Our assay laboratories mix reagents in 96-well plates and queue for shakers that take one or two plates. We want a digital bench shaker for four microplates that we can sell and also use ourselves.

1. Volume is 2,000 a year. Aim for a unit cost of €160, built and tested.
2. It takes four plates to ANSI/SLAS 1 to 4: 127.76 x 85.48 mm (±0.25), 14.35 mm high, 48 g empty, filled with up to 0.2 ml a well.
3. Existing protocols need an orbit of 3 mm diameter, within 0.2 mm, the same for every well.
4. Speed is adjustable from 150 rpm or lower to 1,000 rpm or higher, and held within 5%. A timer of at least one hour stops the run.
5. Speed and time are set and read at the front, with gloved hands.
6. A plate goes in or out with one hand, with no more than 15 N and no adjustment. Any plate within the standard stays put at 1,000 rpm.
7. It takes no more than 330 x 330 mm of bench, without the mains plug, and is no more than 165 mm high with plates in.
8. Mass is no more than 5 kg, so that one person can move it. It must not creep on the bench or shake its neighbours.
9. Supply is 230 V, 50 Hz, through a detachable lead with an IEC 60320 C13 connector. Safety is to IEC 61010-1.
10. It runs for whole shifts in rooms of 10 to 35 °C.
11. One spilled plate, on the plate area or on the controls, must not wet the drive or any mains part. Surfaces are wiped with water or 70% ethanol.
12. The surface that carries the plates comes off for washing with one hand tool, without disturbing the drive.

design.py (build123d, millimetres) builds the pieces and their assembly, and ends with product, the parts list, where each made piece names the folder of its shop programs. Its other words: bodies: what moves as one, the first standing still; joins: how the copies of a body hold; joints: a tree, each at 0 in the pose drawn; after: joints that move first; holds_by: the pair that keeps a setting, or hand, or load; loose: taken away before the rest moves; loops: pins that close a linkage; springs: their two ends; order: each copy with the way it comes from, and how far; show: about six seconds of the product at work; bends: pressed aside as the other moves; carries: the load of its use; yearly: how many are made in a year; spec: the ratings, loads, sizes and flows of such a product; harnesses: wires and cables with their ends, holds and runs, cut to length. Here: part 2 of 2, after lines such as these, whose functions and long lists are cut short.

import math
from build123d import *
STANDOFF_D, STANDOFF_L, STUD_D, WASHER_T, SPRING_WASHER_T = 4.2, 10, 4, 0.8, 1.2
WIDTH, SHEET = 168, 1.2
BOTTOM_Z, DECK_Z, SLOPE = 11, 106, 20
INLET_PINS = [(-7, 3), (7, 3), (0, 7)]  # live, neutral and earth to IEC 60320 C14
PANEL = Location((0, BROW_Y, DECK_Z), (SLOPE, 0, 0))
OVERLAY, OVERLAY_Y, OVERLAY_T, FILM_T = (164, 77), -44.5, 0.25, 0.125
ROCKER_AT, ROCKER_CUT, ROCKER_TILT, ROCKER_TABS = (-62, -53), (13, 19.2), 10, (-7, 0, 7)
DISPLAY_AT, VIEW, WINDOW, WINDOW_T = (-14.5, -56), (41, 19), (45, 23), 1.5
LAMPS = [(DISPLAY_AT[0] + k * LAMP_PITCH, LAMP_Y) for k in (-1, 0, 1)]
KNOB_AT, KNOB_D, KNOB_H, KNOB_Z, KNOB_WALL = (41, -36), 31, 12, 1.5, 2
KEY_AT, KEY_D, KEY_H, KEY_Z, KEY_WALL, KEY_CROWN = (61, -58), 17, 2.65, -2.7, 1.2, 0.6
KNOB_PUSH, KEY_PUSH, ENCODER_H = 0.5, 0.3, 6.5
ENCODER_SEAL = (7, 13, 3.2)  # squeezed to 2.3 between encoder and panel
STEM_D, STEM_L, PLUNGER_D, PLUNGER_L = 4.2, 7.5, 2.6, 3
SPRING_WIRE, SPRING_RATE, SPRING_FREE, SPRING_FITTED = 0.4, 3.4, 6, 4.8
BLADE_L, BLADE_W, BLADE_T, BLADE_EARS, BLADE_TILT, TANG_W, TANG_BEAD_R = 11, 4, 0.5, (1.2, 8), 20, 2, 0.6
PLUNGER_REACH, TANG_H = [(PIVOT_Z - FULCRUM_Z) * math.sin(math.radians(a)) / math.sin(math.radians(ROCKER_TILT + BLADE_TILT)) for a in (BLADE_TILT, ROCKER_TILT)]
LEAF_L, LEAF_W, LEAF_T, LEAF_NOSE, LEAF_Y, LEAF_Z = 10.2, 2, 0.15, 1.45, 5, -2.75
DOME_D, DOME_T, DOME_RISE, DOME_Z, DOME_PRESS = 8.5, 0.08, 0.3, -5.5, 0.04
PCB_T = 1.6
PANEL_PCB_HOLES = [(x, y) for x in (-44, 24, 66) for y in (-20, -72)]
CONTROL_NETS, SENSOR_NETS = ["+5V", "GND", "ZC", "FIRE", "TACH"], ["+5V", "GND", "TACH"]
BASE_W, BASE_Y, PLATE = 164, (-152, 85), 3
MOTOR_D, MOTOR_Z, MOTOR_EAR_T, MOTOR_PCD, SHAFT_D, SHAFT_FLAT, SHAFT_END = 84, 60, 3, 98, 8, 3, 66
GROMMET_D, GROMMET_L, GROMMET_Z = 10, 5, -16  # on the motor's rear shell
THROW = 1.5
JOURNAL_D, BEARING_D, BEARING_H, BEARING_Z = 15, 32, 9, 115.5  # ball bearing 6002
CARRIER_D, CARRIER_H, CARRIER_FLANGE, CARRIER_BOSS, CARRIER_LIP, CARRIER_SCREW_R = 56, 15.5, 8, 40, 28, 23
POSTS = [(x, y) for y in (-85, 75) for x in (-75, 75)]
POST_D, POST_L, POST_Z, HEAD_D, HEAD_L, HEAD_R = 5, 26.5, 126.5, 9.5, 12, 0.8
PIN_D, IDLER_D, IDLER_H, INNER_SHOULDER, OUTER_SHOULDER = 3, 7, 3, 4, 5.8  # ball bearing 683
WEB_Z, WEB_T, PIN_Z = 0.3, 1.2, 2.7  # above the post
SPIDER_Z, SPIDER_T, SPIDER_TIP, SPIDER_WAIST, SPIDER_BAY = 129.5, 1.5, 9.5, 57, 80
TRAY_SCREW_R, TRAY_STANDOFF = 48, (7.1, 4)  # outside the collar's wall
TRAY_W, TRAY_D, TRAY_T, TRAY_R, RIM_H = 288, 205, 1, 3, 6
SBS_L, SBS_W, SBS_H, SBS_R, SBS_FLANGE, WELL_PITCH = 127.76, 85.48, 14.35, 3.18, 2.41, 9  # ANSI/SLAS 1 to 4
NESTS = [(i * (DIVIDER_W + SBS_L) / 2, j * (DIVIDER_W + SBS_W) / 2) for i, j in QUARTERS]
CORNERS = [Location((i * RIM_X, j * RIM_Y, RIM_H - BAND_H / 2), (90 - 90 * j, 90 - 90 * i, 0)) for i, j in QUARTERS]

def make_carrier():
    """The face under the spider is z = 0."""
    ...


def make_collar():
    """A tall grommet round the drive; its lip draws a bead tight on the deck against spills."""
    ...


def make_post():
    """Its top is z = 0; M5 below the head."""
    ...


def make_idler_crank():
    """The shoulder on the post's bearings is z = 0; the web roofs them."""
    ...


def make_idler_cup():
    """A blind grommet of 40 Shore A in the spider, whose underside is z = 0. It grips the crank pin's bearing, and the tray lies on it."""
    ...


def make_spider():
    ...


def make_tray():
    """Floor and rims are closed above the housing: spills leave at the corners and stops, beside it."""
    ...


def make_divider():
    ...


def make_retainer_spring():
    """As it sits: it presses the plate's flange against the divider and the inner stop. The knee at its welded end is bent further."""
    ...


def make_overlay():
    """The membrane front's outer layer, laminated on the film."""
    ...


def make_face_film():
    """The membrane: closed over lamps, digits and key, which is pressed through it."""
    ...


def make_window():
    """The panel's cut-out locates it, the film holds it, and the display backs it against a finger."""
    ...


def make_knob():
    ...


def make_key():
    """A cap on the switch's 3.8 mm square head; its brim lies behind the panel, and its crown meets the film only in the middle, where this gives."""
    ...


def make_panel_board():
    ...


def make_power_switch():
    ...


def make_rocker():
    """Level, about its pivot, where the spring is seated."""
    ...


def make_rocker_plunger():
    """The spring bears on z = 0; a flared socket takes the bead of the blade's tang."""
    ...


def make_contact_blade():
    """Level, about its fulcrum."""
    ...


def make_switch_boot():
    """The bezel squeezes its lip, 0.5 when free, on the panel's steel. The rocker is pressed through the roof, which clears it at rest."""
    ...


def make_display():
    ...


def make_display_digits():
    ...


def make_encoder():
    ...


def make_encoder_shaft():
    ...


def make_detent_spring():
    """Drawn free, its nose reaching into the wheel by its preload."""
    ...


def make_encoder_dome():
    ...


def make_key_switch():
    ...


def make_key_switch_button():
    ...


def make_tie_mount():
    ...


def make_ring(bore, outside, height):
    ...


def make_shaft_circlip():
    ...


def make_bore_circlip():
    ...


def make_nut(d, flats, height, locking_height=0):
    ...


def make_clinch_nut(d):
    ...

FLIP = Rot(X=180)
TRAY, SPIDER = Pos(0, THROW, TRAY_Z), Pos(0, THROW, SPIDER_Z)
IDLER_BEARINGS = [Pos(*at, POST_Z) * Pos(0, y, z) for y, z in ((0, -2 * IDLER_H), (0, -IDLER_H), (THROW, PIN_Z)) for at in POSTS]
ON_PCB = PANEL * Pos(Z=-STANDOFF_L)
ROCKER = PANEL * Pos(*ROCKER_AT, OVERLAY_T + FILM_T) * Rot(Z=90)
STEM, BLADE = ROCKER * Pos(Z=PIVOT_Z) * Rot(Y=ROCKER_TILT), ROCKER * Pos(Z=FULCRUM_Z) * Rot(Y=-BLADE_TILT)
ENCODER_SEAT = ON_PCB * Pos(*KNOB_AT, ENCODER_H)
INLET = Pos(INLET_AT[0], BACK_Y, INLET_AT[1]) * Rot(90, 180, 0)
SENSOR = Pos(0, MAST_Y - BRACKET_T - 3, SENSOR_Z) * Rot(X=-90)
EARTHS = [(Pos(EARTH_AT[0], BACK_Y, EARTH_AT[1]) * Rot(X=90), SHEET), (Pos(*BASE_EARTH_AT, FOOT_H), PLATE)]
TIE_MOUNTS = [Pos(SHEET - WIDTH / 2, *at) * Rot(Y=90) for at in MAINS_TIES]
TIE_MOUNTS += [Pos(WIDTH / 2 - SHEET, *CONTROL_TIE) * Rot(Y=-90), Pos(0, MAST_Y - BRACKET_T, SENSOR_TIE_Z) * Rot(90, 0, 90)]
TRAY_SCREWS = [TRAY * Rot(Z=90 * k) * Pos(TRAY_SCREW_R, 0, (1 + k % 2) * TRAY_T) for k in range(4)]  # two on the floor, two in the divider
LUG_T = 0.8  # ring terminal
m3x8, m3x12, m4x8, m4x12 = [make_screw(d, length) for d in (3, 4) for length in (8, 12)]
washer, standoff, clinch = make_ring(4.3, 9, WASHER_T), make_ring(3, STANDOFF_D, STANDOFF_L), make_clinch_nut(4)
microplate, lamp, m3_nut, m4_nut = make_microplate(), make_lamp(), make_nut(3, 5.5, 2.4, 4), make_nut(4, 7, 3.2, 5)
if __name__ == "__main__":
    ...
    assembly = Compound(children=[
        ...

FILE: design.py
        *[at * Pos(Z=t + WASHER_T + LUG_T) * m4_nut for at, t in EARTHS],  # Earth nut
        *[at * make_tie_mount() for at in TIE_MOUNTS],  # Tie mount
        PANEL * make_face_film(),  # Face film-1
        PANEL * Pos(Z=FILM_T) * make_overlay(),  # Overlay-1
        PANEL * Pos(*DISPLAY_AT, -WINDOW_T) * make_window(),  # Window-1
        ROCKER * make_power_switch(),  # Power switch-1
        STEM * make_rocker(),  # Rocker-1
        STEM * FLIP * make_ring(PLUNGER_D - 2 * SPRING_WIRE, PLUNGER_D, SPRING_FITTED),  # Rocker spring-1
        STEM * Pos(Z=-SPRING_FITTED) * make_rocker_plunger(),  # Rocker plunger-1
        BLADE * make_contact_blade(),  # Contact blade-1
        ROCKER * make_switch_boot(),  # Switch boot-1
        ON_PCB * Pos(Z=-PCB_T) * make_panel_board(),  # Panel board-1
        *[PANEL * Pos(*at) * FLIP * standoff for at in PANEL_PCB_HOLES],  # Panel standoff
        *[ON_PCB * Pos(*at, -PCB_T) * FLIP * m3x8 for at in PANEL_PCB_HOLES],  # Panel board screw
        ON_PCB * Pos(*DISPLAY_AT) * make_display(),  # Display-1
        ON_PCB * Pos(*DISPLAY_AT) * make_display_digits(),  # LED digits-1
        ON_PCB * Pos(*LAMPS[0]) * lamp,  # Run LED-1
        ON_PCB * Pos(*LAMPS[1]) * lamp,  # Time LED-1
        ON_PCB * Pos(*LAMPS[2]) * lamp,  # Speed LED-1
        ENCODER_SEAT * make_encoder(),  # Encoder-1
        ENCODER_SEAT * make_encoder_shaft(),  # Encoder shaft-1
        *[ENCODER_SEAT * Rot(Z=turn) * Pos(0, LEAF_Y, LEAF_Z) * make_detent_spring() for turn in (0, 180)],  # Detent spring
        ENCODER_SEAT * Pos(Z=DOME_Z) * make_encoder_dome(),  # Encoder dome-1
        ENCODER_SEAT * make_ring(*ENCODER_SEAL),  # Encoder seal-1
        PANEL * Pos(*KNOB_AT, KNOB_Z) * make_knob(),  # Knob-1
        ON_PCB * Pos(*KEY_AT) * make_key_switch(),  # Key switch-1
        ON_PCB * Pos(*KEY_AT) * make_key_switch_button(),  # Key switch button-1
        PANEL * Pos(*KEY_AT, KEY_Z) * make_key(),  # Key-1
        Pos(Z=DECK_Z) * make_collar(),  # Collar-1
        *[Pos(*at, DECK_Z - SHEET) * FLIP * make_clinch_nut(POST_D) for at in POSTS],  # Deck nut
        *[Pos(*at, POST_Z) * make_post() for at in POSTS],  # Post
        *[Pos(*at, DECK_Z) * make_nut(POST_D, 8, 4.7) for at in POSTS],  # Locknut
        *[Pos(*at, POST_Z) * make_idler_crank() for at in POSTS],  # Idler crank
        *[at * make_ring(PIN_D, 4.3, IDLER_H) for at in IDLER_BEARINGS],  # Idler inner ring
        *[at * make_ring(4.4, IDLER_D, IDLER_H) for at in IDLER_BEARINGS],  # Idler outer ring
        *[SPIDER * Pos(*at) * make_idler_cup() for at in POSTS],  # Idler cup
        Pos(0, THROW, BEARING_Z) * make_ring(JOURNAL_D, 20.4, BEARING_H),  # Bearing inner ring-1
        Pos(0, THROW, BEARING_Z) * make_ring(20.8, BEARING_D, BEARING_H),  # Bearing outer ring-1
        Pos(0, THROW, BEARING_Z + BEARING_H) * make_shaft_circlip(),  # Shaft circlip-1
        Pos(0, THROW, BEARING_Z + BEARING_H) * make_bore_circlip(),  # Bore circlip-1
        SPIDER * make_carrier(),  # Carrier-1
        SPIDER * make_spider(),  # Spider-1
        *[SPIDER * at * Pos(Z=SPIDER_T) * make_ring(3.2, 7, 0.5) for at in PolarLocations(CARRIER_SCREW_R, 4)],  # Spider washer
        *[SPIDER * at * Pos(Z=SPIDER_T + 0.5) * m3x8 for at in PolarLocations(CARRIER_SCREW_R, 4)],  # Spider screw
        *[SPIDER * at * make_ring(4, *TRAY_STANDOFF) for at in PolarLocations(TRAY_SCREW_R, 4)],  # Tray standoff
        TRAY * make_tray(),  # Tray-1
        TRAY * Pos(Z=TRAY_T) * make_divider(),  # Divider-1
        *[TRAY * at * make_retainer_spring() for at in CORNERS],  # Retainer spring
        *[at * make_ring(4.1, 7, SPRING_WASHER_T) for at in TRAY_SCREWS],  # Tray washer
        *[at * Pos(Z=SPRING_WASHER_T) * m4x8 for at in TRAY_SCREWS],  # Tray screw
        *[TRAY * Pos(*at, TRAY_T) * microplate for at in NESTS],  # Microplate
    ])


def copies(name, count, first=1):
    return [f"{name}-{k}" for k in range(first, first + count)]


def point(place, x=0, y=0, z=0):
    return list((place * Pos(x, y, z)).position)


def made(name, material, finish, **more):
    return {name: {"folder": name.lower().replace(" ", "_"), "material": material, "finish": finish, **more}}


def bought(name, what, material, finish, grams, **more):
    return {name: {"bought": what, "material": material, "finish": finish, "grams": grams, **more}}


def put(what, way=None, travel=30, **more):
    return {"put": [what] if isinstance(what, str) else what, **({"from": way, "travel": travel} if way else {}), **more}


def idler_rings(k):
    return [f"Idler inner ring-{k}", f"Idler outer ring-{k}"]


def tie(k, along):
    return {f"tie {k}": {"tie": f"Tie mount-{k}", "at": point(TIE_MOUNTS[k - 1], z=7.5), "along": along}}


def act(name, joint, grip, at, by, *curve):
    return {"act": name, "joint": joint, "from": curve[0][0], "to": curve[-1][0], "grip": grip, "at": at, "hold": "Base-1", "by": by, "curve": curve,
            "source": "peak from the data sheet" if isinstance(by[0], str) else "worked"}


def tabs(copy, terminal, place, **pins):
    """Receptacles on tabs that point along the place's -z."""
    middle = [sum(v) / len(pins) for v in zip(*pins.values())]
    return {"on": copy, "by": terminal, "at": point(place, *middle), "out": list(-Plane(place).z_dir), "pins": {pin: point(place, *at) for pin, at in pins.items()}}


def signals(end, nets, amps):
    colours = {"+5V": "red", "GND": "black", "ZC": "white", "FIRE": "orange", "TACH": "yellow"}
    return [[net, f"{end}.{k}", f"board.{k}", f"AWG24 {colours[net]}", amps] for k, net in enumerate(nets, 1)]


ABOVE, BELOW, FRONT, BEHIND, LEFT, RIGHT = [0, 0, 1], [0, 0, -1], [0, -1, 0], [0, 1, 0], [-1, 0, 0], [1, 0, 0]
OUT, IN = list(Plane(PANEL).z_dir), list(-Plane(PANEL).z_dir)
PAST_NOSE = [[25 * v for v in IN], [-12, 30, 0], [0, 0, -100]]
FOUR = range(1, 5)
PLATE_TOP = point(TRAY, *NESTS[1], TRAY_T + SBS_H)
LACQUER = "#b9b9bf paint"
MOTOR = "mains fan motor 230 V 16 W, 1300 rpm, d 84, shaft 8 mm, with thermal protector 130 C"  # in the windings' common lead
BEARING = "ball bearing 6002-2Z C3, 15 x 32 x 9"  # shields do not rub, so the motor runs cool at low speed; spider and collar cover it
IDLER_BEARING = "stainless ball bearing 683-2RS, 3 x 7 x 3"
SWITCH = f"lit rocker switch 21 x 15, cut-out 19.2 x 13, clear silicone boot, 1-pole, 6 A, 230 V, 3 N, with a spring of {SPRING_RATE} N/mm, free length {SPRING_FREE}"
INLET_UNIT = "IEC appliance inlet C14, 10 A, with fuse, screwed, 6.3 mm tabs"
ENCODER = "rotary encoder 11 mm, 20 detents, 20 pulses, shaft 15, 10 N mm, push switch 5 N"
TACT = "tactile switch 12 x 12 x 7.3, through-hole, square head, 2.6 N"
DISPLAY = "seven-segment LED display, 3 digits 14.2 mm, green, common cathode"
ON_PANEL_BOARD = ["Display-1", "Run LED-1", "Time LED-1", "Speed LED-1", "Encoder-1", "Key switch-1"]
TOGGLE = ["Rocker spring-1", ["Rocker plunger-1", "Contact blade-1"]]
DETENT = [[c, "Encoder shaft-1"] for c in copies("Detent spring", 2)]
LOCKED = [("Bracket screw", "Bracket nut", 4), ("Case screw", "Case nut", 6), ("Foot screw", "Foot standoff", 4),
          ("Power board screw", "Base standoff", 4), ("Panel board screw", "Panel standoff", 6)]
STANDARD = {
    "ISO7380 M3x8": ["Power board screw", "Panel board screw", "Spider screw"], "ISO7380 M3x12": ["Weight screw"], "ISO10642 M3x10": ["Inlet screw"],
    "ISO7380 M4x8": ["Foot screw", "Bracket screw", "Case screw", "Tray screw"], "ISO7380 M4x12": ["Motor screw"], "ISO4026 M5x10": ["Set screw"],
    "ISO7089 M3": ["Spider washer"], "ISO7089 M4": ["Bracket washer", "Motor washer"],
    "ISO10511 M3": ["Sensor nut", "Inlet nut"], "ISO10511 M4": ["Motor nut", "Earth nut"], "ISO4032 M5": ["Locknut"],
    "CLINCH M4": ["Bracket nut", "Case nut"], "CLINCH M5": ["Deck nut"], "STANDOFF M3x10": ["Base standoff", "Panel standoff"],
    "STANDOFF M4x4": ["Tray standoff"], "STANDOFF M4x6": ["Foot standoff"], "STUD M3x10": ["Sensor stud"], "STUD M4x12": ["Earth stud"],
}
STAINLESS = ["Locknut", "Spider screw", "Spider washer", "Tray standoff", "Tray screw"]

product = {
    "name": "Digital orbital shaker for four microplates",
    "yearly": 2000,
    "pieces": {
        **made("Shell", "steel DC01", LACQUER),
        **made("Left side", "steel DC01", LACQUER),
        **made("Right side", "steel DC01", LACQUER),
        **made("Base", "mild steel S235", "zinc steel"),
        **made("Foot", "rubber EPDM", "black rubber"),
        **made("Motor bracket", "steel DC01", "zinc steel"),
        **made("Eccentric", "free-cutting steel 11SMnPb30", "blackened steel"),
        **made("Counterweight", "mild steel S235", "zinc steel"),
        **made("Speed disc", "steel DC01", "zinc steel"),
        **made("Carrier", "aluminium 6061-T6", "aluminium"),
        **made("Collar", "rubber EPDM", "black rubber"),
        **made("Post", "stainless steel 303", "stainless steel"),
        **made("Idler crank", "stainless steel 303", "stainless steel"),
        **made("Idler cup", "rubber EPDM", "black rubber"),
        **made("Spider", "aluminium 5052-H32", "aluminium"),
        **made("Tray", "stainless steel 304", "polished stainless steel"),
        **made("Divider", "stainless steel 304", "polished stainless steel"),
        **made("Retainer spring", "stainless spring steel 301", "polished stainless steel", flexible=True),
        **made("Overlay", "PET", "#7c7c7e plastic"),
        **made("Face film", "PET", "clear", flexible=True),
        **made("Window", "PET", "clear blue"),
        **made("Knob", "ABS", "#26262a plastic"),
        **made("Key", "ABS", "#ee6468 plastic"),
        **made("Panel board", "FR4", "blue plastic"),
        **made("Power board", "FR4", "green plastic"),
        **bought("Microplate", "96-well microplate, ANSI/SLAS, flat bottom", "PS medical", "clear", 48, prop=True),
        **bought("Motor", MOTOR, "steel shells with copper", "zinc steel", 1000),
        **bought("Motor shaft", MOTOR, "steel", "steel", 39),
        **bought("Bearing inner ring", BEARING, "bearing steel", "steel", 10),
        **bought("Bearing outer ring", BEARING, "bearing steel", "steel", 20),
        **bought("Idler inner ring", IDLER_BEARING, "stainless steel 440C", "stainless steel", 0.15),
        **bought("Idler outer ring", IDLER_BEARING, "stainless steel 440C", "stainless steel", 0.35),
        **bought("Speed sensor", "optical fork sensor 5 V, 5 mm slot, open collector, with ears and leads", "PC", "black plastic", 4),
        **bought("Mains inlet", INLET_UNIT, "pa6", "black plastic", 18),  # T 315 mA in the live
        **bought("Power switch", SWITCH, "pa66", "black plastic", 2.9),
        **bought("Rocker", SWITCH, "pc", "#0f9a60 plastic", 1.1),
        **bought("Rocker spring", SWITCH, "spring steel", "steel", 0.06),
        **bought("Rocker plunger", SWITCH, "pa66", "white plastic", 0.02),
        **bought("Contact blade", SWITCH, "brass", "brass", 0.24),
        **bought("Switch boot", SWITCH, "silicone rubber", "clear", 0.7, flexible=True),
        **bought("Display", DISPLAY, "epoxy", "#06365a plastic", 6),
        **bought("LED digits", DISPLAY, "epoxy", "#10e070 plastic", 0.1),
        **bought("Run LED", "green LED 4 mm on a spacer", "epoxy", "#14b070 plastic", 0.3),
        **bought("Time LED", "amber LED 4 mm on a spacer", "epoxy", "#f0a050 plastic", 0.3),
        **bought("Speed LED", "yellow LED 4 mm on a spacer", "epoxy", "#f6d840 plastic", 0.3),
        **bought("Encoder", ENCODER, "zinc steel", "zinc steel", 4.4),
        **bought("Encoder shaft", ENCODER, "aluminium", "aluminium", 1.1),
        **bought("Detent spring", ENCODER, "stainless spring steel 301", "stainless steel", 0.03, flexible=True),
        **bought("Encoder dome", ENCODER, "stainless spring steel 301", "stainless steel", 0.04, flexible=True),
        **bought("Encoder seal", "sealing washer 7 x 13 x 3.2, closed-cell EPDM foam", "foam", "black rubber", 0.05),
        **bought("Key switch", TACT, "pa6", "black plastic", 0.85),
        **bought("Key switch button", TACT, "pom", "grey plastic", 0.15),
        **bought("Shaft circlip", "shaft circlip DIN 471 15 x 1, groove 14.3 x 1.1", "spring steel", "blackened steel", 0.7),
        **bought("Bore circlip", "bore circlip DIN 472 32 x 1.2, groove 33.7 x 1.3", "spring steel", "blackened steel", 2.2),
        **bought("Toothed washer", "toothed lock washer DIN 6798 A 4.3", "spring steel", "zinc steel", 0.2),
        **bought("Tray washer", "spring lock washer M4, DIN 7980, square section, 4.1 x 7 x 1.2, stainless", "stainless steel", "stainless steel", 0.2),
        **bought("Foot washer", "large or penny washer ISO7093 M4, 12 x 1, zinc steel", "zinc steel", "zinc steel", 0.8),
        **bought("Tie mount", "self-adhesive cable tie mount 19 x 19", "pa66", "white plastic", 0.8),
        **{name: {"bought": size, "finish": "stainless steel" if name in STAINLESS else "zinc steel"} for size, names in STANDARD.items() for name in names},
    },
    "bodies": {
        "frame": ["Base-1"],
        "rotor": ["Motor shaft-1", "Eccentric-1", "Set screw-1", "Speed disc-1", "Bearing inner ring-1", "Shaft circlip-1",
                  *copies("Counterweight", 2), *copies("Weight screw", 2)],
        "tray": ["Tray-1", "Divider-1", "Spider-1", "Carrier-1", "Bearing outer ring-1", "Bore circlip-1", *copies("Idler outer ring", 4, 9),
                 *[c for name in ("Spider washer", "Spider screw", "Idler cup", "Tray standoff", "Tray washer", "Tray screw", "Retainer spring") for c in copies(name, 4)]],
        **{f"idler {k}": [f"Idler crank-{k}", *[f"Idler inner ring-{k + n}" for n in (0, 4, 8)]] for k in FOUR},
        **{f"plate {k}": [f"Microplate-{k}"] for k in FOUR},
        "knob": ["Knob-1", "Encoder shaft-1"],
        "key": ["Key-1", "Key switch button-1"],
        "rocker": ["Rocker-1", "Rocker spring-1"],
        "plunger": ["Rocker plunger-1"],
        "blade": ["Contact blade-1"],
    },
    "joins": [
        ["Left side-1", "Shell-1", "weld"], ["Right side-1", "Shell-1", "weld"],  # TIG, ground flush
        ["Divider-1", "Tray-1", "weld"],  # spot welds
        *[[c, "Tray-1", "weld"] for c in copies("Retainer spring", 4)],  # two laser spots, 6 and 10 behind the rim's end, so that the knee keeps its temper
        *[[c, "Shell-1", "press"] for c in ["Earth stud-1", *copies("Deck nut", 4), *copies("Panel standoff", 6)]],
        *[[c, "Left side-1", "press"] for c in copies("Case nut", 3)],
        *[[c, "Right side-1", "press"] for c in copies("Case nut", 3, 4)],
        *[[c, "Base-1", "press"] for c in ["Earth stud-2", *copies("Base standoff", 4), *copies("Foot standoff", 4)]],
        *[[c, "Motor bracket-1", "press"] for c in copies("Bracket nut", 4) + copies("Sensor stud", 2)],
        *[[c, "Spider-1", "press"] for c in copies("Tray standoff", 4)],
        *[[c, "Spider-1", "snap"] for c in copies("Idler cup", 4)],
        *[[f"Idler inner ring-{k + n}", f"Idler crank-{k}", "press"] for k in FOUR for n in (0, 4, 8)],
        *[[f"Idler outer ring-{k + n}", f"Post-{k}", "glue"] for k in FOUR for n in (0, 4)],  # retaining compound
        *[[f"Idler outer ring-{k + 8}", f"Idler cup-{k}", "press"] for k in FOUR],
        *[[c, "Carrier-1", "glue"] for c in copies("Spider screw", 4)],  # thread locker
        *[[c, "Eccentric-1", "glue"] for c in ["Set screw-1", *copies("Weight screw", 2)]],  # thread locker
        *[[f"{a}-{k}", f"{b}-{k}", "glue"] for a, b, count in LOCKED for k in range(1, count + 1)],  # thread locker
        ["Bearing inner ring-1", "Eccentric-1", "press"], ["Bearing outer ring-1", "Carrier-1", "press"],
        ["Knob-1", "Encoder shaft-1", "press"], ["Key-1", "Key switch button-1", "press"],  # the key is also captive by its brim
        ["Shaft circlip-1", "Eccentric-1", "snap"], ["Bore circlip-1", "Carrier-1", "snap"],
        *[[c, "Shell-1", "snap"] for c in ("Power switch-1", "Collar-1")],
        *[["Face film-1", c, "glue"] for c in ("Shell-1", "Overlay-1", "Window-1")],  # film and overlay are self-adhesive, except over the key
        *[[c, on, "glue"] for c, on in zip(copies("Tie mount", 4), ("Left side-1", "Left side-1", "Right side-1", "Motor bracket-1"))],
        *[[c, "Panel board-1", "solder"] for c in ON_PANEL_BOARD],
    ],
    "joints": [
        {"name": "orbit", "type": "hinge", "on": "frame", "moves": "rotor", "at": [0, 0, MOTOR_Z], "axis": ABOVE},
        {"name": "bearing", "type": "hinge", "on": "rotor", "moves": "tray", "at": [0, THROW, BEARING_Z + BEARING_H / 2], "axis": ABOVE},
        *[{"name": f"idler {k}", "type": "hinge", "on": "frame", "moves": f"idler {k}", "at": [*at, POST_Z - IDLER_H], "axis": ABOVE} for k, at in zip(FOUR, POSTS)],
        *[{"name": f"plate {k}", "type": "slide", "on": "tray", "moves": f"plate {k}", "at": point(TRAY, *at, TRAY_T), "axis": ABOVE, "range": [0, 25], "loose": True}
          for k, at in zip(FOUR, NESTS)],
        {"name": "knob", "type": "turn-slide", "on": "frame", "moves": "knob", "at": point(PANEL, *KNOB_AT), "axis": IN, "range": {"slide": [0, KNOB_PUSH]}},
        {"name": "key", "type": "slide", "on": "frame", "moves": "key", "at": point(PANEL, *KEY_AT), "axis": IN, "range": [0, KEY_PUSH]},
        {"name": "power", "type": "hinge", "on": "frame", "moves": "rocker", "at": point(STEM), "axis": RIGHT, "range": [0, 2 * ROCKER_TILT],
         "holds_by": ["Rocker-1", "Power switch-1"]},
        {"name": "plunger", "type": "slide", "on": "rocker", "moves": "plunger", "at": point(STEM, z=-SPRING_FITTED), "axis": list(Plane(STEM).z_dir), "range": [0, 0.4]},
        {"name": "blade", "type": "hinge", "on": "frame", "moves": "blade", "at": point(BLADE), "axis": LEFT, "range": [0, 2 * BLADE_TILT]},
    ],
    "loops": [*[{"between": [f"idler {k}", "tray"], "at": [x, y + THROW, POST_Z + PIN_Z + IDLER_H / 2], "axis": ABOVE} for k, (x, y) in zip(FOUR, POSTS)],
              {"between": ["plunger", "blade"], "at": point(BLADE, z=TANG_H), "axis": RIGHT}],
    "springs": [{"copy": "Rocker spring-1", "from": ["rocker", point(STEM)], "to": ["plunger", point(STEM, z=-SPRING_FITTED)]}],
    "bends": [*[[f"Retainer spring-{k}", f"Microplate-{k}"] for k in FOUR], *DETENT],
    "harnesses": [  # the three leads from housing to base reach with the housing lifted clear of the drive, or lying on its right side
        {"name": "Mains", "after": "Tie mount-1",
         "ends": {"inlet": tabs("Mains inlet-1", "spade 6.3", INLET * Pos(Z=-26), L=INLET_PINS[0], N=INLET_PINS[1]),
                  "switch": tabs("Power switch-1", "spade 4.8", ROCKER * Pos(Z=-14), **{pin: (x, 0) for pin, x in zip(("OUT", "IN", "LAMP"), ROCKER_TABS)}),
                  "board": {"board": "Power board-1", "ref": "J1", "after": "@housing"}},
         "holds": {**tie(1, FRONT), **tie(2, FRONT)},
         "runs": [["inlet", 65, "tie 1", 70, "tie 2", 85, "switch"],
                  {"via": ["switch", 230, [-70, -110, 36], [-68, -62, 38], [-48, -66, 66], [-42, -108, 66], "board"], "cover": "sleeve"}],
         "wires": [["L", "inlet.L", "switch.IN", "0.75 mm2 brown", 0.3], ["L_SW", "switch.OUT", "board.1", "0.75 mm2 brown", 0.3],
                   ["N", "inlet.N", "switch.LAMP", "0.75 mm2 blue", 0.3], ["N", "switch.LAMP", "board.3", "0.75 mm2 blue", 0.3]]},
        {"name": "Earth", "after": "Toothed washer-1",
         "ends": {"inlet": tabs("Mains inlet-1", "spade 6.3", INLET * Pos(Z=-26), PE=INLET_PINS[2]),
                  "shell": {"on": "Earth stud-1", "by": "ring M4", "at": point(EARTHS[0][0], z=SHEET + WASHER_T), "out": LEFT, "row": FRONT},
                  "base": {"on": "Earth stud-2", "by": "ring M4", "at": point(EARTHS[1][0], z=PLATE + WASHER_T), "out": LEFT, "row": ABOVE, "after": "Toothed washer-2"}},
         "runs": [["inlet", 100, [-64, 40, 66], [-62, 62, 50], [-48, 78, 36], "shell", 190, [-68, 74, 30], [-72, 20, 30], [-58, 20, 24], [-56, 56, 22], "base"]],
         "wires": [["PE", "inlet.PE", "shell.1", "0.75 mm2 green-yellow"], ["PE", "shell.1", "base.1", "0.75 mm2 green-yellow"]]},
        {"name": "Motor leads", "after": "Power board screw-1",
         "ends": {"motor": {"on": "Motor-1", "by": "lead", "at": [0, -MOTOR_D / 2 - GROMMET_L, MOTOR_Z + GROMMET_Z], "out": FRONT, "row": LEFT},
                  "board": {"board": "Power board-1", "ref": "J2"}},
         "runs": [{"via": ["motor", 70, "board"], "cover": "sleeve"}],
         "wires": [[net, f"motor.{k}", f"board.{2 * k - 1}", f"0.5 mm2 {colour}", 0.2] for k, net, colour in ((1, "MAIN", "black"), (2, "AUX", "brown"), (3, "N", "blue"))]},
        {"name": "Sensor leads", "after": "Power board screw-1",
         "ends": {"sensor": {"on": "Speed sensor-1", "by": "lead", "at": point(SENSOR), "out": FRONT, "row": RIGHT},
                  "board": {"board": "Power board-1", "ref": "J4"}},
         "holds": tie(4, RIGHT),
         "runs": [{"via": ["sensor", 65, [-18, -72, 84], "tie 4", 85, "board"], "cover": "sleeve"}],
         "wires": signals("sensor", SENSOR_NETS, 0.02)},
        {"name": "Control", "after": "Tie mount-3",
         "ends": {"panel": {"board": "Panel board-1", "ref": "J1"}, "board": {"board": "Power board-1", "ref": "J3", "after": "@housing"}},
         "holds": tie(3, BEHIND),
         "runs": [{"via": ["panel", 70, "tie 3", 200, [76, -70, 40], [66, -52, 56], [60, -75, 72], [52, -108, 62], "board"], "cover": "sleeve"}],
         "wires": signals("panel", CONTROL_NETS, 0.15)},
    ],
    "order": [
        put("Base-1"), put(["Earth stud-2", *copies("Base standoff", 4)], BELOW), put(copies("Foot standoff", 4), ABOVE),
        *[put(copies(name, 4), BELOW) for name in ("Foot", "Foot washer", "Foot screw")],
        {"group": "bracket", "steps": [
            put("Motor bracket-1"), put(copies("Bracket nut", 4), ABOVE, 50), put(copies("Sensor stud", 2), BEHIND), put("Tie mount-4", FRONT),
            put(["Motor-1", "Motor shaft-1"], BELOW, 120), put(copies("Motor screw", 4), ABOVE, 80),  # no rubber bushes: the shaft locates the tray
            put(copies("Motor washer", 4), BELOW, 60), put(copies("Motor nut", 4), BELOW, 60)]},
        put("@bracket", ABOVE), put(copies("Bracket washer", 4), BELOW), put(copies("Bracket screw", 4), BELOW),
        {"group": "eccentric", "steps": [  # pressed together on the bench, not through the motor's bearings
            put("Eccentric-1"),
            {"group": "carrier", "steps": [put("Carrier-1"), put(["Bearing inner ring-1", "Bearing outer ring-1"], ABOVE), put("Bore circlip-1", ABOVE)]},
            put("@carrier", ABOVE), put("Shaft circlip-1", ABOVE),
            *[put(c, BELOW) for c in ("Counterweight-1", "Counterweight-2", "Speed disc-1")], put(copies("Weight screw", 2), BELOW)]},
        put("@eccentric", ABOVE, 50), put("Set screw-1", BEHIND),
        put("Speed sensor-1", FRONT), put(copies("Sensor nut", 2), FRONT),
        put("Power board-1", ABOVE), put(copies("Power board screw", 4), ABOVE),
        {"group": "housing", "steps": [
            put("Shell-1"), put(copies("Deck nut", 4), BELOW, 100), put(copies("Panel standoff", 6), OUT), put("Earth stud-1", BEHIND),
            {"group": "left", "steps": [put("Left side-1"), put(copies("Case nut", 3), ABOVE, 100)]}, put("@left", LEFT),
            {"group": "right", "steps": [put("Right side-1"), put(copies("Case nut", 3, 4), ABOVE, 100)]}, put("@right", RIGHT),
            put("Face film-1", OUT), put("Overlay-1", OUT), put("Window-1", IN, 100),
            {"group": "panel", "steps": [
                put("Panel board-1"), put(["Display-1", "LED digits-1"], OUT), put(["Run LED-1", "Time LED-1", "Speed LED-1"], OUT),
                put(["Encoder-1", "Encoder shaft-1", "Encoder dome-1", *copies("Detent spring", 2)], OUT), put("Encoder seal-1", OUT),
                put(["Key switch-1", "Key switch button-1"], OUT), put("Key-1", OUT)]},
            put("@panel", path=PAST_NOSE), put(copies("Panel board screw", 6), IN, 100),
            put(["Power switch-1", "Rocker-1", "Rocker spring-1", "Rocker plunger-1", "Contact blade-1", "Switch boot-1"], OUT), put("Knob-1", OUT), put("Mains inlet-1", BEHIND, 40),
            put(copies("Inlet screw", 2), BEHIND), put(copies("Inlet nut", 2), path=[[0, -40, 0], [15, 0, 0], [0, 0, -100]]), put(copies("Tie mount", 2), RIGHT),
            put("Tie mount-3", LEFT), put("Toothed washer-1", FRONT), put("Earth nut-1", FRONT)]},
        put("Toothed washer-2", ABOVE), put("Earth nut-2", ABOVE),  # with the housing on its side by the base
        put("@housing", ABOVE, 130), put(copies("Case screw", 6), BELOW), put("Collar-1", ABOVE, 40),
        *[step for k in FOUR for step in (
            {"group": f"post {k}", "steps": [put(f"Post-{k}"), put(f"Locknut-{k}", BELOW)]},
            put(f"@post {k}", ABOVE),  # set to a gauge on the carrier's face, and locked
            {"group": f"crank {k}", "steps": [put(f"Idler crank-{k}"), *[put(idler_rings(k + n), way) for n, way in ((4, BELOW), (0, BELOW), (8, ABOVE))]]},
            put(f"@crank {k}", ABOVE))],
        {"group": "spider", "steps": [put("Spider-1"), put(copies("Tray standoff", 4), BELOW)]},
        put("@spider", ABOVE), *[put(c, ABOVE) for c in copies("Idler cup", 4)],  # each crank is first turned to the middle of its hole
        put(copies("Spider washer", 4), ABOVE), put(copies("Spider screw", 4), ABOVE),  # snug, a few orbits by hand, then tight
        {"group": "tray", "steps": [put("Tray-1"), put("Divider-1", ABOVE), put(copies("Retainer spring", 4), ABOVE)]},
        put("@tray", ABOVE), *[put(copies(name, 4), ABOVE) for name in ("Tray washer", "Tray screw", "Microplate")],
    ],
    "show": [
        {"move": {"plate 2": 25}, "seconds": 0.6}, {"move": {"plate 2": 0}, "seconds": 0.6}, {"light": True, "seconds": 0.3},
        {"move": {"knob.turn": 180}, "seconds": 0.8}, {"move": {"knob.slide": KNOB_PUSH}, "seconds": 0.2}, {"move": {"knob.slide": 0}, "seconds": 0.2},
        {"move": {"orbit": 3600}, "seconds": 3.5, "steady": True},
    ],
    "carries": [{"on": ["Tray-1"], "newtons": 3}],

    "spec": {
        "size": [288, 298, 140], "grams": 4300,  # size and rated mass without plates
        "volts": 230, "watts": 45, "rpm": 1200, "range_c": [5, 40],
        "mates": [["Tray-1", "SBS nest"], ["Microplate-1", "SBS plate"], ["Microplate-1", "wells 96"]],
        "wetted": copies("Microplate", 4), "meets": ["water", "ethanol"],
        "acts": [
            act("plate in nest", "plate 2", "Microplate-2", PLATE_TOP, [["Retainer spring-2", "Microplate-2"]], (25, -0.5), (5, -0.5), (3.6, 12), (3, 3), (0, 3)),
            act("rocker switch on", "power", "Rocker-1", point(ROCKER, 6, 0, 2.3), TOGGLE, (20, 0), (19.5, 3), (10, 0), (0.5, -2.5), (0, 0)),
            act("key press", "key", "Key-1", point(PANEL, *KEY_AT, KEY_Z + KEY_H), ["dome of the bought switch"], (0, 0), (0.15, 2.6), (0.25, 1.4), (KEY_PUSH, 3)),
            act("knob detent", "knob.turn", "Knob-1", point(PANEL, KNOB_AT[0] + KNOB_D / 2, KNOB_AT[1], KNOB_Z + KNOB_H / 2), DETENT,
                (0, 0), (0.5, 5), (4, 11), (9, 2), (14, -7), (18, 0)),
            act("key press on the knob", "knob.slide", "Knob-1", point(PANEL, *KNOB_AT, KNOB_Z + KNOB_H), ["Encoder dome-1", "push switch of the bought encoder"],
                (0, 0), (0.02, 3), (0.15, 5), (0.4, 1.6), (KNOB_PUSH, 6)),
            act("plate out of nest", "plate 2", "Microplate-2", PLATE_TOP, [["Retainer spring-2", "Microplate-2"]], (0, 4), (3, 4), (3.6, 7), (5, 0.5), (25, 0.5)),
            act("rocker switch off", "power", "Rocker-1", point(ROCKER, -6, 0, 4.5), TOGGLE, (0, 0), (0.5, 3), (10, 0), (19.5, -2.5), (20, 0)),
        ],
    },
}
